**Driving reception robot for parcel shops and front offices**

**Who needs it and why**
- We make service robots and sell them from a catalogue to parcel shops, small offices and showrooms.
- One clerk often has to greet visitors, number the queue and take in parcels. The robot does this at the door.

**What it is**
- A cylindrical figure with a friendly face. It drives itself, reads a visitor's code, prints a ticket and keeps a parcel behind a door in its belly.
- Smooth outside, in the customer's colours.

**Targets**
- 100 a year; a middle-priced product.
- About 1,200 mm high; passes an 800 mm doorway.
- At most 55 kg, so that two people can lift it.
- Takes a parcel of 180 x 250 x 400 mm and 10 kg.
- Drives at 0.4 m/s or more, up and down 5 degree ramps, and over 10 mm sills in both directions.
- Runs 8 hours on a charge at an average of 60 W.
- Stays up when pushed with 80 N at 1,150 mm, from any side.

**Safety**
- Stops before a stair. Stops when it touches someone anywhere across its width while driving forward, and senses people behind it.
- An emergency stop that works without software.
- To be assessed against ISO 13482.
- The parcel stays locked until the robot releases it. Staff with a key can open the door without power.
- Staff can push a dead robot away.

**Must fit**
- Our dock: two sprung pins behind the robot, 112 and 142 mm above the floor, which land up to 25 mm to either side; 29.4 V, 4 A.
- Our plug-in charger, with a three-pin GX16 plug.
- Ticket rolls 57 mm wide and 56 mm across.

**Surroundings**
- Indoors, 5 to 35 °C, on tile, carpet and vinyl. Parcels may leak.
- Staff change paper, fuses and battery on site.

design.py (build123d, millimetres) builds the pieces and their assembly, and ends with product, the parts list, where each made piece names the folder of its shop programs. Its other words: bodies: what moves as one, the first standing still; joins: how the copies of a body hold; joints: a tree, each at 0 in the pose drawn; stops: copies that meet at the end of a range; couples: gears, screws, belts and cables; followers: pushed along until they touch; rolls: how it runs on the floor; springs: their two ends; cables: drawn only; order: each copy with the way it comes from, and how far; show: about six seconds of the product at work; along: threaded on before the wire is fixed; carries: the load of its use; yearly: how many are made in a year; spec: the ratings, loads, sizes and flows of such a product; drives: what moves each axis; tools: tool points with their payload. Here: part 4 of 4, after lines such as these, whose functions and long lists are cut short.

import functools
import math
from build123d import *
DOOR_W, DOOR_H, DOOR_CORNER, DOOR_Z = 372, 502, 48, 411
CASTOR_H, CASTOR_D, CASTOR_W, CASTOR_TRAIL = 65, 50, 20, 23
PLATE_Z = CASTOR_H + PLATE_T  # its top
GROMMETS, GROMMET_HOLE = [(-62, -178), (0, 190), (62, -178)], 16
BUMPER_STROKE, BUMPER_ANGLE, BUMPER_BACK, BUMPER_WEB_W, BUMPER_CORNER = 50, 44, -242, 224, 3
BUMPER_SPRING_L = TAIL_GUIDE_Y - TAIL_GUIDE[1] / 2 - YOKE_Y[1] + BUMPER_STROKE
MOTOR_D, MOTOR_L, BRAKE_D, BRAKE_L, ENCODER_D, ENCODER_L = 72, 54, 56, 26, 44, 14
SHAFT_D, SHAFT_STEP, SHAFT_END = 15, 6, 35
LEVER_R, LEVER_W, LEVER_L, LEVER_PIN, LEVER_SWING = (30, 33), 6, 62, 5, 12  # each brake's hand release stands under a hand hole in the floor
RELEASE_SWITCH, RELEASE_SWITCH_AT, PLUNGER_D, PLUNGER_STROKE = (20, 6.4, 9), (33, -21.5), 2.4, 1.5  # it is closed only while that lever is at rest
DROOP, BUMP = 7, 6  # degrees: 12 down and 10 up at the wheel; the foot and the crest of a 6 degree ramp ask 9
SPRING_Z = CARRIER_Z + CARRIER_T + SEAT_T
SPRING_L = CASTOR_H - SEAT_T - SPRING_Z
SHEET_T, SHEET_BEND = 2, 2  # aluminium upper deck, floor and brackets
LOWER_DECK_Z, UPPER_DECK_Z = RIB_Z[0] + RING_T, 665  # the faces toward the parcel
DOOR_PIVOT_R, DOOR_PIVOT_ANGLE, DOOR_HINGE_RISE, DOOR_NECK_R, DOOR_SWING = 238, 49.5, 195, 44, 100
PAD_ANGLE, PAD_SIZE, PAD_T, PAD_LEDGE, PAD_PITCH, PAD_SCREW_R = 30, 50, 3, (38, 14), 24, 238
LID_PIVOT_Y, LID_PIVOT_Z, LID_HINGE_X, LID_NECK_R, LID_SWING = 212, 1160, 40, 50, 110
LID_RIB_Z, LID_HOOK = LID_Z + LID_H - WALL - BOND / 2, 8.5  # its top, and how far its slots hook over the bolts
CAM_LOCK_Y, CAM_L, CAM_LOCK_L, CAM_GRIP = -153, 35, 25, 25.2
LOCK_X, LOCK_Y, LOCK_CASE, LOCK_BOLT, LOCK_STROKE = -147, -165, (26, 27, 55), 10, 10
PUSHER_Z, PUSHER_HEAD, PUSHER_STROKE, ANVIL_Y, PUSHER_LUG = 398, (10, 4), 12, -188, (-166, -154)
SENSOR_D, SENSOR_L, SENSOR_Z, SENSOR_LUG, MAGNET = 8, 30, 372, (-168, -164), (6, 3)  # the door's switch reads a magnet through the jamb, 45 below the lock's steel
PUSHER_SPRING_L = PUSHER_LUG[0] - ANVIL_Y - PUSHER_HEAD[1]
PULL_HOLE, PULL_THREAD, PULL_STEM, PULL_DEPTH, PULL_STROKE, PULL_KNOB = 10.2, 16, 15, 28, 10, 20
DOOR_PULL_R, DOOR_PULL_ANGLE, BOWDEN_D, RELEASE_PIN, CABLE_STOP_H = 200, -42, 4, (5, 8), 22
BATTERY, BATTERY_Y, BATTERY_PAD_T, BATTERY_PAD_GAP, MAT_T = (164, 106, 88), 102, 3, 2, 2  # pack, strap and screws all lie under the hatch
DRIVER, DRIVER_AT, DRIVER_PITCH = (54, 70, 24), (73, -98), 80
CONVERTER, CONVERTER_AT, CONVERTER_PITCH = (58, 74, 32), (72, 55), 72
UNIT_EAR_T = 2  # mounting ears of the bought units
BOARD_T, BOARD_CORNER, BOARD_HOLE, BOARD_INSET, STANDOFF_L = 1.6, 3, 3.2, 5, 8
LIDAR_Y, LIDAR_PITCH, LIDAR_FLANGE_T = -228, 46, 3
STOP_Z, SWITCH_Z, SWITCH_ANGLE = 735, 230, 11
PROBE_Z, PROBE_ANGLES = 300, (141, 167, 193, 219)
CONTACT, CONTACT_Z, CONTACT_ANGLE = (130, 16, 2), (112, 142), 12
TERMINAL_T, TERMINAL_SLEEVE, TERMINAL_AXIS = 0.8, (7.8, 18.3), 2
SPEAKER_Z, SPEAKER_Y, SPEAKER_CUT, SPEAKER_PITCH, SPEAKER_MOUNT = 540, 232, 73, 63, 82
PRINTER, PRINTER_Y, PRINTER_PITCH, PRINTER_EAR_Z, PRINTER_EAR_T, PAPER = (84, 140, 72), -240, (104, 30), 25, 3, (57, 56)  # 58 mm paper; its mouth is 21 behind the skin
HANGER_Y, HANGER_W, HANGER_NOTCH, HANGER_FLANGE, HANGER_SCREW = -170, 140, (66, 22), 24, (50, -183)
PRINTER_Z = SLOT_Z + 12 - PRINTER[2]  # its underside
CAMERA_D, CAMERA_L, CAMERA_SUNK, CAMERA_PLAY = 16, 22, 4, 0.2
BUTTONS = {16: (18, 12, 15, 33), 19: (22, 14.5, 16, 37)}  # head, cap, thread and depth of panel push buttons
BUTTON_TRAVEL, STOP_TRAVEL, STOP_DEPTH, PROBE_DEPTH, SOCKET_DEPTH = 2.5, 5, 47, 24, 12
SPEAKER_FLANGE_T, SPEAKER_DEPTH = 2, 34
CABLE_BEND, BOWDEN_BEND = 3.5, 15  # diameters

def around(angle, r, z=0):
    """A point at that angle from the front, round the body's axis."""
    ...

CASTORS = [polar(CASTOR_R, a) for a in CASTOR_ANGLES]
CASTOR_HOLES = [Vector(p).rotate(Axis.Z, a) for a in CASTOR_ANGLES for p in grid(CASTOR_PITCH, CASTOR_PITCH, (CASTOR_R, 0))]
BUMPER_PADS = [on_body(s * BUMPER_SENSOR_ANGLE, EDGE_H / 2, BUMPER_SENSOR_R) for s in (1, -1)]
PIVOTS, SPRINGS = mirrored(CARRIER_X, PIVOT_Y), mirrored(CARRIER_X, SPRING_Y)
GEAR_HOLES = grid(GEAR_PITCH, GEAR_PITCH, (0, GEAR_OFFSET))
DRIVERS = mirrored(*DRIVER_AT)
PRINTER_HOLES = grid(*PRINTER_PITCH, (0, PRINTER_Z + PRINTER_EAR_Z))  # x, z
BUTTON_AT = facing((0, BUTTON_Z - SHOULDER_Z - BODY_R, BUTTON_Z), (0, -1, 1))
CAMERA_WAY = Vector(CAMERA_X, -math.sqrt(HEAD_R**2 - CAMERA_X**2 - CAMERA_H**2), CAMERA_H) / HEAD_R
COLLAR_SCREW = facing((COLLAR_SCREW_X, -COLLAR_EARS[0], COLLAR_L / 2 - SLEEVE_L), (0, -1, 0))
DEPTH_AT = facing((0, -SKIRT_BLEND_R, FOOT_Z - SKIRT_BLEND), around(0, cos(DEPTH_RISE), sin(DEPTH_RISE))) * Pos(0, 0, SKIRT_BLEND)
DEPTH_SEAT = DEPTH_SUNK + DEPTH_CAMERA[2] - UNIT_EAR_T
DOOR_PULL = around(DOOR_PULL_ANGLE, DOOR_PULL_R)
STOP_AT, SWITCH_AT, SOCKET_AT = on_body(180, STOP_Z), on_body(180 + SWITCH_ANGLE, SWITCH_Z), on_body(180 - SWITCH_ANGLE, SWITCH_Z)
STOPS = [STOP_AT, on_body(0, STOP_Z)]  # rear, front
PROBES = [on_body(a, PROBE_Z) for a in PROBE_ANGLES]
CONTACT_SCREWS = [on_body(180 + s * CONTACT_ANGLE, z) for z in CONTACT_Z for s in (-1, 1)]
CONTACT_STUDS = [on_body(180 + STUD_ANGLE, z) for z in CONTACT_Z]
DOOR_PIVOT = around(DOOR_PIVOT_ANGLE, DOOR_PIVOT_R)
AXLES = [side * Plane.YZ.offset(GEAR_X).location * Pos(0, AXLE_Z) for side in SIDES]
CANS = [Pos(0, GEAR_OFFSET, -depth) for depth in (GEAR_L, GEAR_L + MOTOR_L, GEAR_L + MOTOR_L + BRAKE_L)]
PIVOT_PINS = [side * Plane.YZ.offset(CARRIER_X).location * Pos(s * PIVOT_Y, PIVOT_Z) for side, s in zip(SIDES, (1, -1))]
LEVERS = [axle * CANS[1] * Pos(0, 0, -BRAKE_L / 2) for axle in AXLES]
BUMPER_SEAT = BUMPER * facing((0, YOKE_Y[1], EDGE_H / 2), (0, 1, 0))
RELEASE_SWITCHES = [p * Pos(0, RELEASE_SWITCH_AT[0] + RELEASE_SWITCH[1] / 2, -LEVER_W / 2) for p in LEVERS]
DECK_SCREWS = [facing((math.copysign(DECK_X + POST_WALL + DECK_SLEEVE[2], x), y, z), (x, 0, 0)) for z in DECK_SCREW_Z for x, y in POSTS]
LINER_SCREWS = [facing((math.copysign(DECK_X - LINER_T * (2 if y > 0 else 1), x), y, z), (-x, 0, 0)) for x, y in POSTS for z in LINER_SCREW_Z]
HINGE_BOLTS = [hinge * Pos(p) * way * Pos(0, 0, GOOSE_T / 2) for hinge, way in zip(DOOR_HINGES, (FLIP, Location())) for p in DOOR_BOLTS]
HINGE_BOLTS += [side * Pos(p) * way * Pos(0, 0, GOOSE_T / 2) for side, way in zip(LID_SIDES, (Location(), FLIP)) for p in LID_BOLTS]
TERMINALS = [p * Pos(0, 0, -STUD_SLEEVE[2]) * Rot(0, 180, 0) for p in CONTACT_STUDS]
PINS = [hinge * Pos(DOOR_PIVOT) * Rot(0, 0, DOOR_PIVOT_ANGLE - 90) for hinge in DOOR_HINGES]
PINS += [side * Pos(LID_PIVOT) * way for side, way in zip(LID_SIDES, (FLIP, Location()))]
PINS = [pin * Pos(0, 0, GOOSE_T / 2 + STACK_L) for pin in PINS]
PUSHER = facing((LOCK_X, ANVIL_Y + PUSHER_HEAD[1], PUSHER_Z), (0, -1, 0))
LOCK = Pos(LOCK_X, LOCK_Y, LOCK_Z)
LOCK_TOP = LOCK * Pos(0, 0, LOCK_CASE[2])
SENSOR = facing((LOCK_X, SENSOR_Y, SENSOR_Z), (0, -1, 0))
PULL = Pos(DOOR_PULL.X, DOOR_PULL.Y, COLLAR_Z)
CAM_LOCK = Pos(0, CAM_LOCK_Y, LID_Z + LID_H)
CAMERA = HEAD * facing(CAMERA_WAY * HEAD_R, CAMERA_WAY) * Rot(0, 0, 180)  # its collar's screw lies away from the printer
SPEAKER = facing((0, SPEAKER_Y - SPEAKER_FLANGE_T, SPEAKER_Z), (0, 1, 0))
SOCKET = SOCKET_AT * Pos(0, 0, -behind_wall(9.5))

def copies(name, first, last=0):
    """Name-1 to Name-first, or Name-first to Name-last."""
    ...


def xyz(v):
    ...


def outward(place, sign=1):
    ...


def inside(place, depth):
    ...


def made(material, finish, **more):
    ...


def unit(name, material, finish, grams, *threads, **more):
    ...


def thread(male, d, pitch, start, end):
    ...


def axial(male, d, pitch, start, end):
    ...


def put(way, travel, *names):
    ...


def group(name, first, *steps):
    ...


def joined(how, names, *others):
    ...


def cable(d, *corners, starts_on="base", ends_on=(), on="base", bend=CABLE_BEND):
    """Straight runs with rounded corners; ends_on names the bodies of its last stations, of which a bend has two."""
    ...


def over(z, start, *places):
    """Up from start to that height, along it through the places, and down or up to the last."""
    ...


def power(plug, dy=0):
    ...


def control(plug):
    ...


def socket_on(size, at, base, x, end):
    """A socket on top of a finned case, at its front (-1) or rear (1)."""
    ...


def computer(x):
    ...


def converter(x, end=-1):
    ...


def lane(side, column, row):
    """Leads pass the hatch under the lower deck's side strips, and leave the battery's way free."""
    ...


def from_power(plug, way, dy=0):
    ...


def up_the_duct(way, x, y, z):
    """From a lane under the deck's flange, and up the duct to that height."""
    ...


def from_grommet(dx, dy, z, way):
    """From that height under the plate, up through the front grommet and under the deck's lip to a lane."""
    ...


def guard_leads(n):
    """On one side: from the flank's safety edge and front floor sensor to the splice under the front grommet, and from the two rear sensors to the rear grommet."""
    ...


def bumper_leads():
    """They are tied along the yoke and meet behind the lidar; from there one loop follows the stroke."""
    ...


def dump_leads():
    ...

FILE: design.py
def drive_cables(n, side):
    s, moving = 1 - 2 * n, 3 * [f"{side} carrier"]
    socket = lambda x, end: socket_on(DRIVER, DRIVERS[n], PLATE_Z, s * x, end)
    outlets = [xyz(AXLES[n] * can * Pos(0, d / 2 + 2, -length / 2)) for can, d, length in zip(CANS[::2], (MOTOR_D, ENCODER_D), (MOTOR_L, ENCODER_L))]
    leads = [cable(d, *over(outlet[2] + 20, socket(x, 1), outlet), ends_on=moving) for d, x, outlet in zip((5, 4), (16, -19), outlets)]
    coil_end, switch_end = (xyz(AXLES[n] * CANS[1] * Pos(0, *RELEASE_SWITCH_AT) * Pos(p)) for p in ((-s * (RELEASE_SWITCH[0] / 2 + 3), 0), (0, RELEASE_SWITCH[1])))
    leads += [cable(3, *over(z, Vector(power(f"{side}_brake")) + Vector(dx, 0), end), ends_on=moving) for z, dx, end in zip(BRAKE_LEAD_Z, (2, -2), (coil_end, switch_end))]
    return [cable(4, *over(115, power(side), socket(-11, -1))), cable(3, *over(110, power(f"{side}_bus"), socket(11, -1))), *leads]


def probe_link(a, b):
    ends = [PROBES[a] * Pos(-4, 0), PROBES[b] * Pos(4, 0)]
    return cable(3, inside(ends[0], PROBE_DEPTH), inside(ends[0], PROBE_DEPTH + 14), inside(ends[1], PROBE_DEPTH + 14), inside(ends[1], PROBE_DEPTH))


def drive_steps(n, side):
    out, k = Vector(1 - 2 * n, 0, 0), n + 1
    return [group(f"{side} pivot", f"Pivot block-{k}", put(UP, 15, *copies("Dowel", 2 * k - 1, 2 * k))),
            put(DOWN, 15, f"@{side} pivot"), put(DOWN, 40, *copies("Block screw", 2 * k - 1, 2 * k)), put(DOWN, 10, f"Spring seat-{2 * k - 1}"), put(DOWN, 20, f"Wheel spring-{k}"),
            group(f"{side} drive", CARRIERS[n],
                  put(-out, 12, f"Pivot bush-{2 * k - 1}"), put(out, 12, f"Pivot bush-{2 * k}"), put(UP, 20, f"Spring seat-{2 * k}"),
                  put(-out, 100, *(f"{name}-{k}" for name in ("Gearhead", "Motor", "Brake", "Brake lever", "Release switch", "Release plunger", "Encoder", "Output shaft"))),
                  put(out, 15, *copies("Gearhead screw", 4 * k - 3, 4 * k)), put((0, out.X, 0), 10, f"Key-{k}"), put(out, 35, f"Wheel hub-{k}"),
                  put(out, 5, f"Hub washer-{k}"), put(out, 25, f"Hub screw-{k}"), put(out, 40, f"Rim-{k}", f"Tyre-{k}"), put(out, 25, *copies("Wheel screw", 4 * k - 3, 4 * k))),
            put(DOWN, 140, f"@{side} drive"), put(-out, 70, f"Pivot pin-{k}"), put(FRONT, 25, f"Set screw-{k}")]


def castor_screw_steps():
    """One screw of each castor lies over its wheel, which is swivelled aside for the key."""
    covered = [f"Castor screw-{k + 1}" for k, p in enumerate(CASTOR_HOLES) if (p - CASTORS[k // 4]).Y > CASTOR_TRAIL]
    return [{"put": covered, "path": [[0, 0, -8.5], [25, 0, 0], [0, 0, -60]]}, put(DOWN, 70, *(name for name in copies("Castor screw", 16) if name not in covered))]


def deck_steps(name, first, *more):
    nuts = [put(outward(DECK_SCREWS[n], -1), 5, f"Deck nut-{n + 1}") for n in range(first, first + 4)]
    screws = [put(outward(DECK_SCREWS[n]), 35, f"Deck {part}-{n + 1}") for n in range(first, first + 4) for part in ("sleeve", "screw")]
    return [group(name.lower(), f"{name}-1", *nuts, *more), put(FRONT, 400, f"@{name.lower()}"), *screws]


def panel_steps(place, nut, *names):
    return [put(outward(place), 45, *names), put(outward(place, -1), 40, nut)]


def pin_steps(n, way_out):
    clear = xyz(PINS[n].x_axis.direction * -20)
    return [group(f"hinge pin {n + 1}", f"Hinge pin-{n + 1}", put(outward(PINS[n], -1), 20, f"Disc spring stack-{n + 1}")),
            {"put": [f"@hinge pin {n + 1}"], "path": [outward(PINS[n], 24), clear, *way_out]}, {"put": [f"Clip-{n + 1}"], "path": [clear, *way_out]}]


def bolt_steps(n):
    """The two bolts of a gooseneck."""
    head, nut = (outward(HINGE_BOLTS[2 * n], s) for s in (1, -1))
    return [put(way, travel, *copies(name, 2 * n + 1, 2 * n + 2)) for name, way, travel in (("Hinge bolt", head, 30), ("Hinge washer", nut, 10), ("Hinge nut", nut, 10))]


def dock_lead(n, *way):
    ends = [xyz(TERMINALS[n] * Pos(x, 0, TERMINAL_AXIS)) for x in (TERMINAL_SLEEVE[1] + 15, TERMINAL_SLEEVE[1])]
    return cable(3, *way, *ends)


UP, DOWN, FRONT, REAR, LEFT, RIGHT = (0, 0, 1), (0, 0, -1), (0, -1, 0), (0, 1, 0), (1, 0, 0), (-1, 0, 0)
BLUE, WHITE, BLACK, GREY = "#0a74d6 paint", "white paint", "black paint", "grey paint"
STEEL, FREE_CUTTING, ALLOY = "mild steel S235", "free-cutting steel 11SMnPb30", "aluminium 5052-H32"
GEAR_MOTOR = "brushless gear motor 24 V 60 W 3000 rpm, 80 mm frame, gearbox 50:1, with encoder and 24 V spring brake whose latching hand release lever works a 5 A microswitch"
WHEEL = "drive wheel 150 x 32, solid rubber tyre on an aluminium rim, 80 kg"
CASTOR = "low swivel castor, top plate 60 x 60, 65 high, 50 x 20 polyurethane, 40 kg"
CHEST_BUTTON = "metal push button M16, momentary, 3 A, with a green cap lit by 12 V"
MAIN_SWITCH = "metal push button M19, latching, 5 A"
STOP_BUTTON = "emergency stop switch M22, red mushroom 40, twist to release, 2 NC, 10 A"
CHARGE_SOCKET = "charging socket GX16, 3 pins, 7 A"
PROBE = "ultrasonic distance sensor M18, 12 V 0.2 W, RS-485"
SOLENOID_LOCK = "solenoid cabinet lock 12 V 7 W, sprung bevelled bolt, stroke 10, with an emergency release pin for a Bowden cable"
KEY_LOCK = "keyed cam lock M19, barrel 25 long, with a flat cam of 35 that is screwed on after fitting"
DOOR_SENSOR = "magnetic proximity switch M8 x 30, 10 mm range on its magnet, 12 V, PNP"
CLIFF_SENSOR = "photoelectric sensor M8 x 30 with background suppression, 50 mm range, 12 V 0.2 W, PNP"
SAFETY_EDGE = "miniature safety edge 8 x 8 x {}, self-adhesive back, switching at 15 N, with a lead of four cores"
PULL_CONTROL = "Bowden pull control M10, stroke 10, with a knob that locks by a quarter turn and a 4 mm cable made to length"

MADE = {
    "Base plate": made(STEEL, BLACK), "Post": made(STEEL, BLACK), "Post foot": made(STEEL, BLACK), "Neck ring": made(STEEL, BLACK),
    "Skid": made(STEEL, BLACK), "Ballast": made(STEEL, BLACK), "Pivot block": made("aluminium 6061-T6", "aluminium"), "Pivot pin": made("stainless steel 303", "stainless steel"),
    "Wheel spring": made("spring steel", "zinc steel"), "Spring seat": made("acetal (POM)", "white plastic"),
    "Left motor carrier": made(STEEL, "zinc steel"), "Right motor carrier": made(STEEL, "zinc steel"), "Wheel hub": made(FREE_CUTTING, "blackened steel"), "Hub washer": made(FREE_CUTTING, "blackened steel"),
    "Battery strap": made(ALLOY, "aluminium"), "Battery mat": made("rubber EPDM", "black rubber"), "Battery pad": made("foam", "black foam"), "Power board": made("FR4", "green plastic"), "Control board": made("FR4", "green plastic"),
    "Lower deck": made(ALLOY, "aluminium"), "Floor": made(ALLOY, "aluminium"), "Upper deck": made(ALLOY, "aluminium"), "Liner side": made(ALLOY, "aluminium"), "Liner back": made(ALLOY, "aluminium"),
    "Skirt": made("ABS", BLACK), "Body front": made("ABS", BLUE), "Body rear": made("ABS", BLUE), "Door": made("ABS", WHITE), "Door border": made("ABS", GREY),
    "Rib": made("ABS", "white plastic"), "Body seam strip": made("ABS", "white plastic"), "Foot ring": made("ABS", "white plastic"), "Body flange": made("ABS", "white plastic"),
    "Hinge jamb": made("ABS", "white plastic"), "Lock jamb": made("ABS", "white plastic"), "Drip tray": made("ABS", "grey plastic"), "Depth camera mount": made("PA12", "black plastic"),
    "Dock contact": made("brass C260", "nickel"), "Speaker mount": made("PA12", "white plastic"),
    "Door hinge block": made("PA12", "white plastic"), "Door rib": made("ABS", "white plastic"), "Latch pad": made("PA12", "white plastic"), "Lock mount": made("PA12", "white plastic"),
    "Door gooseneck": made("stainless steel 304", "stainless steel"), "Lid gooseneck": made("stainless steel 304", "stainless steel"), "Striker": made("stainless steel 304", "stainless steel"),
    "Hinge pin": made("stainless steel 303", "stainless steel"), "Pusher": made("stainless steel 303", "stainless steel"), "Pusher spring": made("stainless steel 304", "stainless steel"),
    "Neck gasket": made("foam", "black foam"), "Neck spacer": made("aluminium 6061-T6", "aluminium"), "Head flange": made("ABS", "white plastic"), "Head seam strip": made("ABS", "white plastic"), "Crown ring": made("ABS", BLUE),
    "Head front": made("ABS", BLUE), "Head rear": made("ABS", BLUE), "Face": made("ABS", WHITE), "Face border": made("ABS", BLACK),
    "Eye": made("resin", WHITE), "Pupil": made("resin", BLACK), "Ear": made("ABS", GREY), "Ear cap": made("ABS", "dark grey paint"),
    "Camera sleeve": made("PA12", "white plastic"), "Ticket chute": made("PA12", "black plastic"), "Printer hanger": made(ALLOY, "aluminium"),
    "Lid": made("ABS", BLUE), "Lid seal": made("foam", "black foam"), "Lid hinge block": made("PA12", "white plastic"), "Lid rib": made("ABS", "white plastic"),
    "Cam keeper": made("PA12", "white plastic"),
    "Bumper": made("aluminium 6061-T6", "black anodised aluminium"), "Flank rail": made("aluminium 6061-T6", "black anodised aluminium"), "Bumper guide": made("brass C360", "brass"),
    "Tail guide": made("PA12", "black plastic"), "Bumper spring": made("spring steel", "zinc steel"),
}
# Screws in tapped metal are set with medium thread locker, which is not drawn
STANDARD = {
    "Castor screw": "ISO7380 M6x8", "Ballast screw": "ISO7380 M6x45", "Lidar screw": "ISO7045 M3x8", "Skid screw": "ISO7380 M6x10", "Gearhead screw": "ISO7380 M6x12",
    "Block screw": "ISO7380 M6x35", "Dowel": "ISO2338 6x16", "Set screw": "ISO4026 M6x16", "Depth camera screw": "TAPPING 3.5x9.5", "Door magnet": "MAGNET 6x3",
    "Hub screw": "ISO4762 M6x20", "Wheel screw": "ISO4762 M5x12", "Strap screw": "ISO7380 M6x8", "Driver screw": "ISO7380 M4x8", "Board screw": "ISO7045 M3x6",
    "Neck nut": "CLINCH M6", "Post screw": "ISO4762 M6x10", "Deck nut": "CLINCH M5", "Deck screw": "ISO7380 M5x30", "Liner screw": "TAPPING 4.2x9.5",
    "Bay nut": "CLINCH M4", "Clinch standoff": "STANDOFF M3x10", "Bay screw": "ISO7380 M4x6", "Insert": "INSERT M6x10", "Body screw": "ISO4762 M6x20",
    "Contact screw": "ISO7380 M4x16", "Contact lock nut": "ISO10511 M4", "Speaker screw": "TAPPING 3.5x13", "Striker screw": "TAPPING 4.2x16",
    "Lock screw": "TAPPING 4.2x16", "Clip": "DIN6799 4", "Hanger nut": "CLINCH M4", "Hanger screw": "ISO7380 M4x10",
    "Printer screw": "ISO7045 M3x6", "Hinge bolt": "ISO7380 M5x25", "Hinge washer": "ISO7089 M5", "Hinge nut": "ISO7040 M5",
    "Floor nut": "CLINCH M4", "Floor screw": "ISO7380 M4x8", "Collar screw": "TAPPING 3.5x13", "Terminal screw": "ISO7380 M4x20", "Terminal washer": "ISO7089 M4", "Terminal nut": "ISO10511 M4",
    "Sensor screw": "ISO7045 M3x16", "Guide screw": "ISO7380 M5x16", "Tail guide screw": "ISO7380 M4x12", "Rail screw": "ISO7380 M5x12", "Resistor screw": "ISO7380 M4x8",
}
UNITS = {
    "Gearhead": unit(GEAR_MOTOR, "aluminium", "aluminium", 850, *(thread(False, 6, 1, (*p, 0), (*p, -12)) for p in GEAR_HOLES)),
    "Motor": unit(GEAR_MOTOR, "steel", BLACK, 800), "Brake": unit(GEAR_MOTOR, "steel", "zinc steel", 380), "Encoder": unit(GEAR_MOTOR, "PA6", "black plastic", 40),
    "Brake lever": unit(GEAR_MOTOR, "steel", "zinc steel", 28), "Release switch": unit(GEAR_MOTOR, "PBT", "black plastic", 1.8), "Release plunger": unit(GEAR_MOTOR, "PBT", "red plastic", 0.03),
    "Output shaft": unit(GEAR_MOTOR, "steel C45", "steel", 105, axial(False, 6, 1, SHAFT_END, SHAFT_END - 16)),
    "Key": unit("key 5 x 5 x 25 with round ends, DIN 6885", "steel C45", "steel", 4.7),
    "Rim": unit(WHEEL, "aluminium", "aluminium", 250), "Tyre": unit(WHEEL, "rubber", "black rubber", 220),
    "Castor plate": unit(CASTOR, "zinc steel", "zinc steel", 86), "Castor fork": unit(CASTOR, "zinc steel", "zinc steel", 88), "Castor wheel": unit(CASTOR, "polyurethane", "grey plastic", 40),
    "Pivot bush": unit("flanged plain bush 12 x 14 x 9, flange 20, plastic", "acetal (POM)", "dark grey plastic", 0.77),
    "Deck sleeve": unit("aluminium round spacer M5 x 20, plain, outside 10", "aluminium", "aluminium", 3.1),
    "Disc spring stack": unit("four disc springs DIN 2093 C, 10 x 5.2 x 0.25, stacked alternately, 2.2 high unloaded, 55 N at 1.4", "spring steel 51CrV4", "blackened steel", 0.45),
    "Neck screw": unit("hex flange bolt M6 x 30, class 8.8, zinc plated, DIN 6921", "steel, class 8.8", "zinc steel", 11.1, axial(True, 6, 1, -12, -30)),
    "Pull barrel": unit(PULL_CONTROL, "brass", "nickel", 15, axial(True, 10, 1, 0, -PULL_THREAD)), "Pull knob": unit(PULL_CONTROL, "PA6", "yellow plastic", 7),
    "Pull nut": unit(PULL_CONTROL, "brass", "nickel", 3, axial(False, 10, 1, 0, 4)),
    **{name: unit("large washer ISO7093 M4, 12 x 1, zinc steel", "steel", "zinc steel", 0.77) for name in ("Contact washer", "Tail guide washer")},
    "Door seal": unit("self-adhesive sealing strip 4 x 4 x 1650, soft open-cell polyurethane foam, 2.5 kPa at 40%", "foam", "black foam", 1),
    "Guide washer": unit("penny washer M5, 20 x 1.2, zinc steel", "steel", "zinc steel", 2.75),
    "Terminal sleeve": unit("brass round spacer M4 x 8, plain, outside 8, nickel plated", "brass", "nickel", 2.4),
    "Dump resistor": unit("aluminium-housed wirewound braking resistor 8.2 ohm, rated 100 W on a heat sink", "aluminium", "aluminium", 115),
    "Front cliff sensor": unit("miniature photoelectric sensor 22 x 8 x 7 with background suppression, 50 mm range, 12 V 0.2 W, PNP", "PBT", "black plastic", 3),
    "Cliff sensor": unit(CLIFF_SENSOR, "brass", "nickel", 8, axial(True, SENSOR_D, 1, 0, -SENSOR_L)), "Cliff sensor nut": unit(CLIFF_SENSOR, "brass", "nickel", 2.3, axial(False, SENSOR_D, 1, 0, 3)),
    "Safety edge": unit(SAFETY_EDGE.format(453), "rubber EPDM", "black rubber", 28), "Flank safety edge": unit(SAFETY_EDGE.format(227), "rubber EPDM", "black rubber", 13),
    "Depth camera": unit("time-of-flight depth camera, 70 x 60 degrees, 0.1 to 2.5 m, USB 5 V 1.5 W", "PC", "black plastic", 14),
    "Ring terminal": unit("insulated ring terminal for an M4 stud and wire of 1.5 mm2, crimped to its lead", "copper, tinned", "blue plastic", 0.83),
    "Door sensor": unit(DOOR_SENSOR, "brass", "nickel", 8, axial(True, SENSOR_D, 1, 0, -SENSOR_L)), "Sensor nut": unit(DOOR_SENSOR, "brass", "nickel", 2.3, axial(False, SENSOR_D, 1, 0, 3)),
    "Hexagon standoff": unit("brass hexagon spacer M3, 8 long, with a stud of 6", "brass", "brass", 1.78, axial(True, 3, 0.5, 0, -6), axial(False, 3, 0.5, STANDOFF_L, STANDOFF_L - 6)),
    "Grommet": unit("rubber grommet for a 16 mm hole, 16 x 12, 6 mm panel", "rubber", "black rubber", 1.4),
    "Cable duct": unit("slotted cable duct 25 x 30 x 400, self-adhesive", "PVC", "grey plastic", 75),
    "Battery": unit("lithium-ion battery pack 25.2 V 20 Ah, 20 A, with a lifting loop, and a protection board that reads its thermistor", "lithium cells", "blue plastic", 3400),
    "Motor driver": unit("brushless motor driver 24 V 10 A, CAN, with encoder input and brake output", "aluminium", BLACK, 130),
    "Computer": unit("fanless computer 12 V 15 W, with USB, audio and wireless network", "aluminium", BLACK, 850),
    "Converter": unit("DC-DC converter 24 V to 12 V, 10 A", "aluminium", "aluminium", 250),
    "Lidar": unit("2D lidar 12 m, USB 5 V 1.2 W", "PC", "black plastic", 110),
    "Camera": unit("bullet camera 16 mm, 1280 x 720, USB 5 V 0.8 W", "aluminium", BLACK, 15),
    "Ticket printer": unit("thermal kiosk printer 58 mm with cutter, 12 V 18 W, serial", "steel", "dark grey plastic", 420, *(thread(False, 3, 0.5, (x, HANGER_Y - PRINTER_Y, z - PRINTER_Z), (x, HANGER_Y - PRINTER_Y + PRINTER_EAR_T, z - PRINTER_Z)) for x, z in PRINTER_HOLES)),
    "Paper roll": unit("thermal paper roll 57 x 56", "paper", "white paper", 115, prop=True),
    "Loudspeaker": unit("loudspeaker 78 square, 34 deep, 8 ohm, 5 W", "zinc steel", "zinc steel", 178),
    "Button barrel": unit(CHEST_BUTTON, "stainless steel 304", "stainless steel", 13.7, axial(True, 16, 1, 0, -15)), "Button cap": unit(CHEST_BUTTON, "PC", "green plastic", 2.3),
    "Button nut": unit(CHEST_BUTTON, "brass", "nickel", 2.4, axial(False, 16, 1, 0, 3)),
    "Main switch barrel": unit(MAIN_SWITCH, "stainless steel 304", "stainless steel", 20, axial(True, 19, 1, 0, -16)), "Main switch cap": unit(MAIN_SWITCH, "stainless steel 304", "stainless steel", 3.3),
    "Main switch nut": unit(MAIN_SWITCH, "brass", "nickel", 3.4, axial(False, 19, 1, 0, 3)),
    "Stop barrel": unit(STOP_BUTTON, "PA6", "yellow plastic", 14, axial(True, 22, 1.5, 0, -13)), "Stop head": unit(STOP_BUTTON, "PA6", "red plastic", 14),
    "Stop nut": unit(STOP_BUTTON, "PA6", "grey plastic", 4, axial(False, 22, 1.5, 0, 6)), "Stop contacts": unit(STOP_BUTTON, "PA6", "grey plastic", 28),
    "Charging socket": unit(CHARGE_SOCKET, "zinc alloy", "nickel", 12, axial(True, 16, 1, 0, 11.5)), "Socket nut": unit(CHARGE_SOCKET, "brass", "nickel", 1.4, axial(False, 16, 1, 0, 2)),
    "Ultrasonic probe": unit(PROBE, "PBT", "black plastic", 16, axial(True, 18, 1, 0, -PROBE_DEPTH)), "Probe nut": unit(PROBE, "PBT", "black plastic", 1, axial(False, 18, 1, 0, 4)),
    "Lock case": unit(SOLENOID_LOCK, "zinc steel", "zinc steel", 135), "Lock bolt": unit(SOLENOID_LOCK, "steel", "nickel", 12), "Lock release": unit(SOLENOID_LOCK, "steel", "nickel", 6),
    "Cam lock barrel": unit(KEY_LOCK, "zinc die-cast", "chrome", 21, axial(True, 19, 1, 0, -CAM_LOCK_L)), "Cam lock nut": unit(KEY_LOCK, "zinc steel", "zinc steel", 3.2, axial(False, 19, 1, 0, 3)),
    "Cam lock plug": unit(KEY_LOCK, "zinc die-cast", "chrome", 14), "Cam": unit(KEY_LOCK, "zinc steel", "zinc steel", 9),
}

DRIVES = [(0, "left"), (1, "right")]
CARRIERS = ("Left motor carrier-1", "Right motor carrier-1")
LANE_X, LANE_Y, LANE_Z, DUCT_FOOT_Z, GUARD_Z = (105.5, 111), (-85, 60), (147, 153, 159), 128, 57
BRAKE_LEAD_Z, DUMP_LEAD_Z = (135, 139), 104
FRONT_SPLICE, REAR_SPLICE = (GROMMETS[0][0] - 2, GROMMETS[0][1] + 20, GUARD_Z - 8), (*GROMMETS[1], CASTOR_H)
BODY_HALVES, HEAD_HALVES = ("Body front-1", "Body rear-1"), ("Head front-1", "Head rear-1")
BOLT_SET = ("Hinge bolt", "Hinge washer", "Hinge nut")
TO_HINGE = around(DOOR_PIVOT_ANGLE, -1)

product = {
    "name": "Cylindrical reception robot",
    "yearly": 100,
    "pieces": {**{name: dict(folder=name.lower().replace(" ", "_"), **piece) for name, piece in MADE.items()}, **{name: {"bought": size} for name, size in STANDARD.items()}, **UNITS},
    "bodies": {
        "base": ["Base plate-1"],
        **{f"{side} carrier": [CARRIERS[n], *(f"{name}-{n + 1}" for name in ("Gearhead", "Motor", "Brake", "Encoder", "Release switch")), f"Spring seat-{2 * n + 2}",
                               *copies("Pivot bush", 2 * n + 1, 2 * n + 2), *copies("Gearhead screw", 4 * n + 1, 4 * n + 4)] for n, side in DRIVES},
        **{f"{side} brake lever": [f"Brake lever-{n + 1}"] for n, side in DRIVES},
        **{f"{side} plunger": [f"Release plunger-{n + 1}"] for n, side in DRIVES},
        **{f"{side} wheel": [f"{name}-{n + 1}" for name in ("Output shaft", "Key", "Wheel hub", "Hub washer", "Hub screw", "Rim", "Tyre")] + copies("Wheel screw", 4 * n + 1, 4 * n + 4) for n, side in DRIVES},
        **{f"castor {part} {k}": [f"Castor {part}-{k}"] for part in ("fork", "wheel") for k in range(1, 5)},
        "door": ["Door-1", "Door seal-1", "Latch pad-1", "Door magnet-1", "Striker-1", *copies("Door rib", 2), *copies("Door gooseneck", 2), *copies("Striker screw", 2), *(copy for name in BOLT_SET for copy in copies(name, 4))],
        "bolt": ["Lock bolt-1"],
        "lock release": ["Lock release-1"],
        "door knob": ["Pull knob-1"],
        "bumper": ["Bumper-1", "Safety edge-1", *copies("Front cliff sensor", 2), *copies("Sensor screw", 4)],
        "pusher": ["Pusher-1", "Clip-5"],
        "lid": ["Lid-1", "Cam lock barrel-1", "Cam lock nut-1", *copies("Lid rib", 2), *copies("Lid gooseneck", 2), *(copy for name in BOLT_SET for copy in copies(name, 5, 8))],
        "cam": ["Cam lock plug-1", "Cam-1"],
        "button": ["Button cap-1"],
        "main switch": ["Main switch cap-1"],
        "stop button": ["Stop head-1"],
        "front stop button": ["Stop head-2"],
    },
    "joins": [
        *(join for n, side in DRIVES for join in joined("press", [*copies("Pivot bush", 2 * n + 1, 2 * n + 2), f"Spring seat-{2 * n + 2}"], CARRIERS[n])),
        *([f"Dowel-{k}", f"Pivot block-{(k + 1) // 2}", "press"] for k in range(1, 5)), *joined("press", ["Spring seat-1", "Spring seat-3", *copies("Dowel", 5, 6)], "Base plate-1"),
        ["Safety edge-1", "Bumper-1", "glue"], *([f"Flank safety edge-{k}", f"Flank rail-{k}", "glue"] for k in (1, 2)),
        ["Door seal-1", "Door-1", "glue"], ["Depth camera mount-1", "Skirt-1", "glue"], ["Door magnet-1", "Latch pad-1", "glue"],
        *joined("glue", ["Hinge jamb-1", "Lock jamb-1"], *copies("Rib", 2)), *joined("glue", copies("Neck spacer", 6), "Head flange-1"),
        *([f"Post-{k}", f"Post foot-{k}", "weld"] for k in range(1, 5)), *joined("weld", copies("Post", 4), "Neck ring-1"),
        *joined("press", copies("Neck nut", 6), "Neck ring-1"), *joined("press", copies("Deck nut", 4) + copies("Floor nut", 4), "Lower deck-1"), *joined("press", copies("Hanger nut", 2), "Printer hanger-1"),
        *joined("press", copies("Deck nut", 5, 8) + copies("Bay nut", 6) + copies("Clinch standoff", 4), "Upper deck-1"),
        *joined("press", copies("Insert", 8), "Foot ring-1"),  # knurled, and melted in with a hot tip
        ["Camera-1", "Camera sleeve-1", "clamp"], *joined("snap", copies("Grommet", 3), "Base plate-1"), ["Battery mat-1", "Base plate-1", "glue"], ["Battery pad-1", "Battery strap-1", "glue"], ["Cable duct-1", "Post-3", "glue"],
        *joined("glue", ["Foot ring-1", "Body flange-1", *copies("Rib", 2), *copies("Body seam strip", 2)], *BODY_HALVES),
        *joined("glue", ["Lock mount-1", "Door border-1", *copies("Door hinge block", 2)], "Body front-1"), ["Speaker mount-1", "Body rear-1", "glue"],
        ["Door hinge block-1", "Rib-2", "glue"], ["Door hinge block-2", "Rib-1", "glue"], *joined("glue", ["Latch pad-1", *copies("Door rib", 2)], "Door-1"),
        *([f"Clip-{k}", f"Hinge pin-{k}", "snap"] for k in range(1, 5)), ["Clip-5", "Pusher-1", "snap"],
        *joined("glue", ["Head flange-1", "Crown ring-1", *copies("Head seam strip", 2), *copies("Ear", 2)], *HEAD_HALVES),
        *joined("glue", ["Face border-1", "Camera sleeve-1", "Ticket chute-1"], "Head front-1"), *joined("glue", ["Face border-1", *copies("Eye", 2), *copies("Pupil", 2)], "Face-1"),
        *([f"Ear cap-{k}", f"Ear-{k}", "glue"] for k in (1, 2)),
        ["Lid hinge block-1", "Head rear-1", "glue"], *joined("glue", ["Lid hinge block-1", "Cam keeper-1", "Lid seal-1"], "Crown ring-1"), *joined("glue", copies("Lid rib", 2), "Lid-1"),
        ["Paper roll-1", "Ticket printer-1", "rests"], ["Drip tray-1", "Floor-1", "rests"],
    ],

    "joints": [
        *(dict(name=f"{side} suspension", type="hinge", on="base", moves=f"{side} carrier", at=xyz(PIVOT_PINS[n]), axis=LEFT, range=[-DROOP, BUMP]) for n, side in DRIVES),
        *(dict(name=f"{side} brake lever", type="hinge", on=f"{side} carrier", moves=f"{side} brake lever", at=xyz(LEVERS[n]), axis=xyz(LEVERS[n].x_axis.direction), range=[0, LEVER_SWING],
               holds_by=[f"Brake-{n + 1}", f"Brake lever-{n + 1}"]) for n, side in DRIVES),
        *(dict(name=f"{side} plunger", type="slide", on=f"{side} carrier", moves=f"{side} plunger", at=xyz(RELEASE_SWITCHES[n]), axis=outward(RELEASE_SWITCHES[n]), range=[0, PLUNGER_STROKE]) for n, side in DRIVES),
        dict(name="bumper", type="slide", on="base", moves="bumper", at=xyz(BUMPER_SEAT), axis=REAR, range=[0, BUMPER_STROKE]),
        *(dict(name=f"{side} wheel", type="hinge", on=f"{side} carrier", moves=f"{side} wheel", at=xyz(AXLES[n]), axis=LEFT) for n, side in DRIVES),
        *(dict(name=f"swivel {k}", type="hinge", on="base", moves=f"castor fork {k}", at=xyz(p + Vector(0, 0, CASTOR_H)), axis=UP) for k, p in enumerate(CASTORS, 1)),
        *(dict(name=f"castor {k}", type="hinge", on=f"castor fork {k}", moves=f"castor wheel {k}", at=xyz(p + Vector(0, CASTOR_TRAIL, CASTOR_D / 2)), axis=LEFT) for k, p in enumerate(CASTORS, 1)),
        dict(name="bolt", type="slide", on="base", moves="bolt", at=xyz(LOCK), axis=UP, range=[0, LOCK_STROKE]),
        dict(name="lock release", type="slide", on="base", moves="lock release", at=xyz(LOCK_TOP), axis=UP, range=[0, LOCK_STROKE]),
        dict(name="door knob", type="slide", on="base", moves="door knob", at=xyz(PULL), axis=UP, range=[0, PULL_STROKE]),
        dict(name="door", type="hinge", on="base", moves="door", at=xyz(DOOR_PIVOT + Vector(0, 0, DOOR_Z)), axis=UP, range=[0, DOOR_SWING], after={"bolt": LOCK_STROKE}, holds_by=["Lock bolt-1", "Striker-1"]),
        dict(name="pusher", type="slide", on="base", moves="pusher", at=xyz(PUSHER), axis=FRONT, range=[0, PUSHER_STROKE]),
        dict(name="lid", type="hinge", on="base", moves="lid", at=[0, LID_PIVOT_Y, LID_PIVOT_Z], axis=RIGHT, range=[0, LID_SWING], after={"cam": 90}),
        dict(name="cam", type="hinge", on="lid", moves="cam", at=xyz(CAM_LOCK), axis=UP, range=[0, 90]),
        dict(name="button", type="slide", on="base", moves="button", at=xyz(BUTTON_AT), axis=outward(BUTTON_AT, -1), range=[0, BUTTON_TRAVEL]),
        dict(name="main switch", type="slide", on="base", moves="main switch", at=xyz(SWITCH_AT), axis=outward(SWITCH_AT, -1), range=[0, BUTTON_TRAVEL]),
        dict(name="stop button", type="slide", on="base", moves="stop button", at=xyz(STOP_AT), axis=outward(STOP_AT, -1), range=[0, STOP_TRAVEL]),
        dict(name="front stop button", type="slide", on="base", moves="front stop button", at=xyz(STOPS[1]), axis=outward(STOPS[1], -1), range=[0, STOP_TRAVEL]),
    ],
    "stops": [
        *(dict(joint=f"{side} suspension", at=-DROOP, between=[CARRIERS[n], "Base plate-1"]) for n, side in DRIVES),
        *(dict(joint=f"{side} suspension", at=BUMP, between=copies("Spring seat", 2 * n + 1, 2 * n + 2)) for n, side in DRIVES),
        *(dict(joint="bumper", at=end, between=["Bumper-1", "Bumper guide-1"]) for end in (0, BUMPER_STROKE)),
        dict(joint="door", at=DOOR_SWING, between=["Door gooseneck-1", "Door hinge block-1"]),
        dict(joint="pusher", at=PUSHER_STROKE, between=["Clip-5", "Lock mount-1"]),
        dict(joint="lid", at=0, between=["Lid-1", "Lid seal-1"]),
        dict(joint="lid", at=LID_SWING, between=["Lid gooseneck-1", "Lid hinge block-1"]),
    ],
    "couples": [
        dict(follows="lock release", drive="door knob", ratio=LOCK_STROKE / PULL_STROKE, cable=True),
    ],
    "followers": [dict(joint="pusher", between=["Pusher-1", "Latch pad-1"], toward=1),
                  *(dict(joint=f"{side} plunger", between=[f"Release plunger-{n + 1}", f"Brake lever-{n + 1}"], toward=1) for n, side in DRIVES)],
    "springs": [
        *({"copy": f"Wheel spring-{n + 1}", "from": ["base", [*SPRINGS[n], SPRING_Z + SPRING_L]], "to": [f"{side} carrier", [*SPRINGS[n], SPRING_Z]]} for n, side in DRIVES),
        {"copy": "Bumper spring-1", "from": ["base", inside(BUMPER_SEAT, -BUMPER_SPRING_L)], "to": ["bumper", xyz(BUMPER_SEAT)]},
        {"copy": "Pusher spring-1", "from": ["base", inside(PUSHER, PUSHER_SPRING_L)], "to": ["pusher", xyz(PUSHER)]},
    ],
    # 0.191 N m x 50 x 0.86 at each wheel; twice that for a few seconds
    "drives": [
        *(dict(joint=f"{side} wheel", by=[f"Gearhead-{n + 1}", f"Output shaft-{n + 1}"], rated=8.2, peak=16, speed=360, brake=True) for n, side in DRIVES),
        dict(joint="bolt", by=["Lock case-1", "Lock bolt-1"], rated=8, peak=10, speed=100),
    ],
    "rolls": {"along": FRONT, "wheels": [*([f"{side} wheel", f"Tyre-{n + 1}"] for n, side in DRIVES), *([f"castor {k}", f"Castor wheel-{k}"] for k in range(1, 5))]},
    "tools": [{"on": "Floor-1", "at": [0, 0, LOWER_DECK_Z + SHEET_T], "payload_kg": 10}],
    "carries": [{"on": ["Floor-1"], "newtons": 100}],
    # Rails
    #   Battery, 25.2 V, 20 A: to the power board, where drives and top bay each have a fuse of their own.
    #   Charge, 29.4 V, 4 A: socket and dock contacts, each through a blocking diode, and a fuse of 7.5 A to the battery. The controller reads both voltages.
    #     The charger's plug bridges the socket's third pin to minus, which holds the first stop relay open whatever the controller asks. That pin can be touched, so a TVS clamps the gates behind it.
    #   Stop chain, 24 V, 0.7 A: resetting fuse of 1.1 A, main switch, both brakes' release switches in series, and then two lines, A and B, each through a contact of the rear and one of the front stop button, which the controller reads.
    #     While a brake is released by hand, no relay of the drives can close.
    #   Drives, 24 V, 7.6 A (15 A peak): 15 A fuse and two stop relays of 16 A in series, whose coils hang on A and B.
    #     The controller closes the first, waits until 47 ohm have charged the drivers, and closes the second; it reads the rail, so a welded relay shows at the next start.
    #     Each 10 A driver has a supply lead and a CAN lead, and feeds its motor (3.8 A) and its encoder by a lead each.
    #     What the motors feed back is burnt in the 8.2 ohm resistor, by a chopper that lives on this rail (on at 34 V, off at 32; 4 A, which a push of 200 N would make).
    #   Brakes, 24 V, 2 x 0.3 A: from A, through a relay whose coil hangs on B; they share nothing with the drivers' rail, so rolling motors can't hold them open.
    #     Either contact, the charger's plug or the controller closes them, and a 33 V clamp makes that quick. Coil and release switch of a brake share one plug of the power board.
    #   Top bay, 24 V, 3 A: 5 A fuse and main relay, whose coil the main switch carries; up the duct to the converter.
    #   12 V, 10 A, from the converter: computer (1.5 A) and control board (2.5 A, behind a resetting fuse of 3 A).
    #     The control board feeds the printer (1.5 A, serial), the lock (0.6 A, MOSFET), the button and its lamp, the probes (RS-485) and the loudspeaker's amplifier.
    #     It reads the door sensor; through a front harness four cliff sensors and the three safety edges, which are chained to one end resistor of 8k2; and through a rear harness four more cliff sensors.
    #     It drops stop relays and brakes when the door is open, a cliff sensor loses the floor, an edge is pressed, a lead is broken or the chain has opened.
    #     The flanks' edges don't yield with the bumper, so it slows to 0.1 m/s where lidar or depth camera have seen something in their way.
    #     The bumper's stroke is too short for a stop from full speed, so it slows as much for people within 500 mm ahead.
    #   5 V, 0.9 A a port, from the computer's USB: lidar, depth camera and camera.
    # Each lead is tied to the frame, with a loop for lifting the body, and has a plug that fits no other circuit of its board; plugs, ties and loops are not drawn
    "cables": [
        cable(6, (0, BATTERY_Y - BATTERY[1] / 2, 110), (*power("battery")[:2], 110), power("battery")),
        *(lead for n, side in DRIVES for lead in (*drive_cables(n, side), *guard_leads(n))), *bumper_leads(), *dump_leads(),
        cable(BOWDEN_D, inside(PULL, PULL_STEM), inside(PULL, PULL_DEPTH), (DOOR_PULL.X, DOOR_PULL.Y, 630), inside(LOCK_TOP, -80), inside(LOCK_TOP, -CABLE_STOP_H), inside(LOCK_TOP, -RELEASE_PIN[1]), starts_on="door knob", ends_on=["lock release"], bend=BOWDEN_BEND),
        cable(4, *from_power("switch", lane(1, 0, 2)), (LANE_X[0], 168, LANE_Z[2]), (*inside(SWITCH_AT, 65)[:2], LANE_Z[2]), inside(SWITCH_AT, 65), inside(SWITCH_AT, BUTTONS[19][3])),
        cable(4, *from_power("socket", lane(1, 0, 1)), (LANE_X[0], 178, LANE_Z[1]), (*inside(SOCKET_AT, 55)[:2], LANE_Z[1]), inside(SOCKET_AT, 55), inside(SOCKET, SOCKET_DEPTH)),
        cable(4, *from_power("stop", lane(1, 0, 0)), (LANE_X[0], 174, LANE_Z[0]), (65, 174, LANE_Z[0]), (65, 174, STOP_Z), (0, 174, STOP_Z), inside(STOP_AT, STOP_DEPTH)),
        cable(4, inside(STOPS[0] * Pos(0, 10), STOP_DEPTH), *((x, y, STOP_Z + 10) for x, y in ((0, 180), (115, 125), (115, -125), (0, -180))), inside(STOPS[1] * Pos(0, 10), STOP_DEPTH)),
        dock_lead(1, *from_power("dock", lane(1, 1, 1), 2), (LANE_X[1], 190, LANE_Z[1]), (45, 212, CONTACT_Z[1])),
        dock_lead(0, *from_power("dock", lane(1, 1, 0), -2), (LANE_X[1], 190, LANE_Z[0]), (45, 212, CONTACT_Z[0])),
        cable(5, *up_the_duct(from_power("bay", lane(-1, 0, 2)), -141, 133, 722), (CONVERTER_AT[0], 133, 722), (*converter(0, 1)[:2], 722), converter(0, 1)),
        cable(5, *up_the_duct(from_power("loom", lane(-1, 0, 1)), -141, 127, 715), (-100, 127, 715), (*control("loom")[:2], 715), control("loom")),
        cable(3.5, (0, LIDAR_Y + 25, 52), (0, LIDAR_Y + 45, 52), *up_the_duct(from_grommet(3, 0, 52, lane(-1, 1, 1)), -137, 114, 740), (-105, 114, 740), (*computer(-60)[:2], 740), computer(-60)),
        cable(3.5, *(inside(DEPTH_AT * Pos(-12, 0), DEPTH_SEAT + UNIT_EAR_T + run) for run in (0, 13)), (-58, -250, 48),
              *up_the_duct(from_grommet(0, -3, 48, lane(-1, 1, 2)), -143, 114, 746), (-98, 114, 746), (*computer(-50)[:2], 746), computer(-50)),
        cable(4, FRONT_SPLICE, *up_the_duct(from_grommet(-2, 2, FRONT_SPLICE[2], lane(-1, 0, 0)), -137, 120, 708), (-40, 120, 708), (*control("guard")[:2], 708), control("guard")),
        cable(4, REAR_SPLICE, (*GROMMETS[1], 100), (-100, 175, 100), (-131, 121, 100), (-131, 121, 730), (-112, 121, 755), (*control("rear_guard")[:2], 755), control("rear_guard")),
        cable(4, *over(730, converter(13), computer(55))),
        cable(4, *over(718, converter(-17), control("supply"))),
        cable(5, *over(730, control("computer"), computer(-40))),
        cable(3, *over(714, control("probes"), (-60, 172), (-95, 172, PROBE_Z)), inside(PROBES[3] * Pos(4, 0), PROBE_DEPTH + 14), inside(PROBES[3] * Pos(4, 0), PROBE_DEPTH)),
        *(probe_link(k + 1, k) for k in range(3)),
        cable(3, *over(705, control("speaker"), (15, 180, SPEAKER_Z)), inside(SPEAKER * Pos(-15, 0), SPEAKER_DEPTH)),
        cable(3, *over(715, control("lock"), (-105, -125), (-137, -135, 540)), inside(LOCK_TOP * Pos(0, 9), -35), xyz(LOCK_TOP * Pos(0, 9))),
        cable(3, *over(705, control("door"), (-105, -100), (-112, -122), (-172, -110, SENSOR_Z)), inside(SENSOR, SENSOR_L + 12), inside(SENSOR, SENSOR_L)),
        cable(4, control("button"), (*control("button")[:2], inside(BUTTON_AT, 70)[2]), inside(BUTTON_AT, 70), inside(BUTTON_AT, BUTTONS[16][3])),
        cable(5, control("printer"), (*control("printer")[:2], PRINTER_Z + 20), (control("printer")[0], PRINTER_Y + PRINTER[1], PRINTER_Z + 20)),
        cable(3.5, inside(CAMERA, CAMERA_SUNK + CAMERA_L), inside(CAMERA, 50), (*inside(CAMERA, 50)[:2], 1020), (*computer(-20)[:2], 880), computer(-20)),
    ],
    # The chassis stands on a trestle until the body is screwed on. Fittings are bonded in the jigs that hold the trimmed shells.
    # Battery, fuses and drivers are changed through the floor's hatch, paper and top bay through the lid; a wheel drive drops out below when its pivot pin is drawn.
    # To push a dead robot, unlock the lid, pull the door's knob, lift the drip tray and throw both brake levers through the floor's hand holes.
    "order": [
        {"put": ["Base plate-1"]},
        put(UP, 15, *copies("Dowel", 5, 6)), *(step for n, side in DRIVES for step in drive_steps(n, side)),
        put(DOWN, 20, *copies("Castor plate", 4), *copies("Castor fork", 4), *copies("Castor wheel", 4)), *castor_screw_steps(),
        put(DOWN, 60, "Ballast-1"), put(DOWN, 70, *copies("Ballast screw", 2)),
        put(UP, 12, *copies("Grommet", 3)), put(DOWN, 20, "Lidar-1"), put(DOWN, 45, *copies("Lidar screw", 4)), put(DOWN, 45, "Dump resistor-1"), put(DOWN, 45, *copies("Resistor screw", 4)),
        group("bumper", "Bumper-1", put(FRONT, 30, "Safety edge-1"),
              *(put(outward(pad, -1), 20, *names) for k, pad in enumerate(BUMPER_PADS, 1) for names in ([f"Front cliff sensor-{k}"], copies("Sensor screw", 2 * k - 1, 2 * k)))),
        group("front skid", "Skid-1", put(UP, 50, *copies("Bumper guide", 2)), put(UP, 50, "@bumper"), put(UP, 40, *copies("Guide washer", 2)), put(UP, 50, *copies("Guide screw", 2))),
        *(group(f"{side} skid", f"Skid-{k + 1}", put(UP, 50, *copies("Cliff sensor", first, first + 1)), put(UP, 50, *copies("Cliff sensor nut", first, first + 1)),
                *([put(UP, 50, f"Flank rail-{k}"), put(UP, 50, *copies("Rail screw", 2 * k - 1, 2 * k)), put(way, 20, f"Flank safety edge-{k}")] if way else []))
          for side, k, first, way in (("left", 1, 1, LEFT), ("right", 2, 5, RIGHT), ("rear", 3, 3, None))),
        *(put(DOWN, 60, f"@{side} skid") for side in ("front", "left", "right", "rear")), put(DOWN, 50, *copies("Skid screw", 8)),
        put(REAR, 145, "Bumper spring-1"), {"put": ["Tail guide-1"], "path": [[0, 32, 0], [0, 0, -60]]}, put(DOWN, 50, *copies("Tail guide washer", 2)), put(DOWN, 60, *copies("Tail guide screw", 2)),
        put(UP, 140, "Battery mat-1"), put(UP, 140, "Battery-1"), group("strap", "Battery strap-1", put(DOWN, 80, "Battery pad-1")), put(UP, 140, "@strap"), put(UP, 15, *copies("Strap screw", 2)),
        put(UP, 140, *copies("Motor driver", 2)), put(UP, 30, *copies("Driver screw", 4)),
        put(UP, 10, *copies("Hexagon standoff", 4)), put(UP, 130, "Power board-1"), put(UP, 10, *copies("Board screw", 4)),
        group("frame", "Neck ring-1", put(DOWN, 20, *copies("Post", 4)), put(DOWN, 20, *copies("Post foot", 4)), put(DOWN, 8, *copies("Neck nut", 6))),
        put(UP, 140, "@frame"), *({"put": copies("Post screw", first, first + 3), "path": [[0, 0, 100], [0, y, 0]]} for first, y in ((1, -200), (5, 200))),
        *deck_steps("Lower deck", 0, put(DOWN, 5, *copies("Floor nut", 4))),
        *deck_steps("Upper deck", 4, put(DOWN, 5, *copies("Bay nut", 6)), put(DOWN, 15, *copies("Clinch standoff", 4)), put(UP, 30, "Computer-1", "Converter-1"),
                    put(UP, 45, *copies("Bay screw", 6)), put(UP, 40, "Control board-1"), put(UP, 10, *copies("Board screw", 5, 8))),
        put(FRONT, 320, *copies("Liner side", 2)), put(REAR, 90, "Liner back-1"),
        *(put(outward(LINER_SCREWS[n]), 15, *copies("Liner screw", n + 1, n + 3)) for n in range(0, 12, 3)), put(REAR, 20, "Cable duct-1"),
        {"put": ["Floor-1"], "path": [[0, 0, 5], [0, -380, 0]]}, put(UP, 15, *copies("Floor screw", 4)), {"put": ["Drip tray-1"], "path": [[0, 0, 5], [0, -380, 0]]},
        group("skirt", "Skirt-1", *(put(outward(DEPTH_AT, -1), 25, *names) for names in (["Depth camera mount-1"], ["Depth camera-1"], copies("Depth camera screw", 2)))), put(UP, 820, "@skirt"),
        group("foot ring", "Foot ring-1", put(UP, 15, *copies("Insert", 8))),
        group("door", "Door-1", put(REAR, 30, "Door seal-1"), put(REAR, 30, *copies("Door rib", 2)), put(around(-PAD_ANGLE, -1), 30, "Latch pad-1"), put(REAR, 10, "Door magnet-1"), put(UP, 25, "Striker-1"), put(UP, 20, *copies("Striker screw", 2))),
        group("body rear", "Body rear-1",
              *panel_steps(SWITCH_AT, "Main switch nut-1", "Main switch barrel-1", "Main switch cap-1"), *panel_steps(STOP_AT, "Stop nut-1", "Stop barrel-1", "Stop head-1"), put(FRONT, 20, "Stop contacts-1"),
              put(outward(SOCKET_AT, -1), 20, "Charging socket-1"), put(outward(SOCKET_AT), 15, "Socket nut-1"),
              *(step for k, p in enumerate(PROBES, 1) for step in panel_steps(p, f"Probe nut-{k}", f"Ultrasonic probe-{k}")),
              put(REAR, 20, *copies("Dock contact", 2)), *(step for k, p in enumerate(CONTACT_SCREWS, 1) for step in panel_steps(p, f"Contact washer-{k}", f"Contact screw-{k}")),
              *(put(outward(p, -1), 15, f"Contact lock nut-{k}") for k, p in enumerate(CONTACT_SCREWS, 1)), put(outward(CONTACT_STUDS[0]), 25, *copies("Terminal screw", 2)),
              *(put(outward(TERMINALS[0]), 25, *copies(name, 2)) for name in ("Terminal sleeve", "Ring terminal", "Terminal washer", "Terminal nut")),
              put(FRONT, 20, "Speaker mount-1"), put(FRONT, 20, "Loudspeaker-1"), put(FRONT, 45, *copies("Speaker screw", 4))),
        group("body", "Body front-1",
              *panel_steps(BUTTON_AT, "Button nut-1", "Button barrel-1", "Button cap-1"),
              *panel_steps(STOPS[1], "Stop nut-2", "Stop barrel-2", "Stop head-2"), put(REAR, 20, "Stop contacts-2"), put(FRONT, 30, "Door border-1"),
              put(TO_HINGE, 30, *copies("Door hinge block", 2)), put(around(-45, -1), 40, "Lock mount-1"),
              group("pusher", "Pusher-1", put(REAR, 50, "Pusher spring-1")), put(FRONT, 60, "@pusher"), put(LEFT, 10, "Clip-5"),
              put(FRONT, 80, "@door"), put(TO_HINGE, 60, *copies("Door gooseneck", 2)), *bolt_steps(0), *bolt_steps(1), *pin_steps(0, [[-60, 200, 0]]), *pin_steps(1, [[-60, 200, 0]]),
              put(UP, 70, "Lock case-1", "Lock bolt-1", "Lock release-1"), put(LEFT, 30, *copies("Lock screw", 2)), put(LEFT, 20, "Sensor nut-1"), put(REAR, 40, "Door sensor-1"), put(REAR, 20, "Sensor nut-2"),
              put(REAR, 270, *copies("Rib", 2), "Body flange-1"), put(RIGHT, 60, "Hinge jamb-1"), put(LEFT, 60, "Lock jamb-1"), *panel_steps(PULL, "Pull nut-1", "Pull barrel-1", "Pull knob-1"),
              put(DOWN, 730, *copies("Body seam strip", 2)), put(DOWN, 20, "@foot ring"), put(REAR, 270, "@body rear")),
        put(UP, 820, "@body"), put(DOWN, 45, *copies("Body screw", 8)),
        put(UP, 30, "Neck gasket-1"),
        group("head rear", "Head rear-1", put(FRONT, 60, "Lid hinge block-1")),
        group("head", "Head front-1",
              put(FRONT, 40, "Face border-1"), put(REAR, 60, "Face-1"), put(FRONT, 20, *copies("Eye", 2)), put(FRONT, 20, *copies("Pupil", 2)),
              group("camera", "Camera sleeve-1", put(-CAMERA_WAY, 30, "Camera-1"), put(outward(CAMERA * COLLAR_SCREW), 20, "Collar screw-1")),
              put(-CAMERA_WAY, 30, "@camera"), put(REAR, 30, "Ticket chute-1"),
              put(REAR, 30, *copies("Head seam strip", 2)), put(REAR, 260, "Head flange-1", "Crown ring-1"), put(REAR, 300, "@head rear"), put(DOWN, 25, *copies("Neck spacer", 6)),
              put(LEFT, 50, "Ear-1"), put(RIGHT, 50, "Ear-2"), put(LEFT, 20, "Ear cap-1"), put(RIGHT, 20, "Ear cap-2"), put(UP, 10, "Lid seal-1"), put(REAR, 30, "Cam keeper-1")),
        put(UP, 45, "@head"), put(UP, 380, *copies("Neck screw", 6)),
        group("printer", "Printer hanger-1", put(DOWN, 5, *copies("Hanger nut", 2)), put(REAR, 80, "Ticket printer-1"), put(FRONT, 25, *copies("Printer screw", 4))),
        {"put": ["@printer"], "path": [[0, 90, 0], [0, 0, 150]]}, put(UP, 15, *copies("Hanger screw", 2)), put(UP, 140, "Paper roll-1"),
        {"put": copies("Lid gooseneck", 2), "path": [[0, -8, -3], [0, -62, 0], [0, 0, 120]]}, *pin_steps(2, [[0, -300, 0], [0, 0, 80]]), *pin_steps(3, [[0, -300, 0], [0, 0, 80]]),
        *bolt_steps(2), *bolt_steps(3),
        # The lid's ribs are bonded on the bench; it is hooked over the slack bolts, which are tightened with the lid open.
        group("lid", "Lid-1", put(DOWN, 20, *copies("Lid rib", 2)), put(UP, 30, "Cam lock barrel-1", "Cam lock plug-1"), put(DOWN, 25, "Cam lock nut-1"), put(DOWN, 10, "Cam-1")),
        {"put": ["@lid"], "path": [[0, LID_HOOK, 0], [0, 0, 40]]},
    ],
    "show": [
        {"move": {"roll": 500}, "seconds": 1.6},
        {"move": {"button": BUTTON_TRAVEL}, "seconds": 0.3},
        {"move": {"button": 0, "bolt": LOCK_STROKE}, "seconds": 0.3},
        {"move": {"door": DOOR_SWING, "cam": 90}, "seconds": 1.1},
        {"move": {"lid": LID_SWING}, "seconds": 0.8},
        {"move": {"door": 0, "lid": 0}, "seconds": 1.1},
        {"move": {"bolt": 0, "cam": 0}, "seconds": 0.3},
        {"move": {"roll": 0}, "seconds": 1.4},
    ],
    "spec": {"grams": 49000, "size": [None, None, 1200], "volts": 25.2, "watts": 60, "run_hours": 8},
}
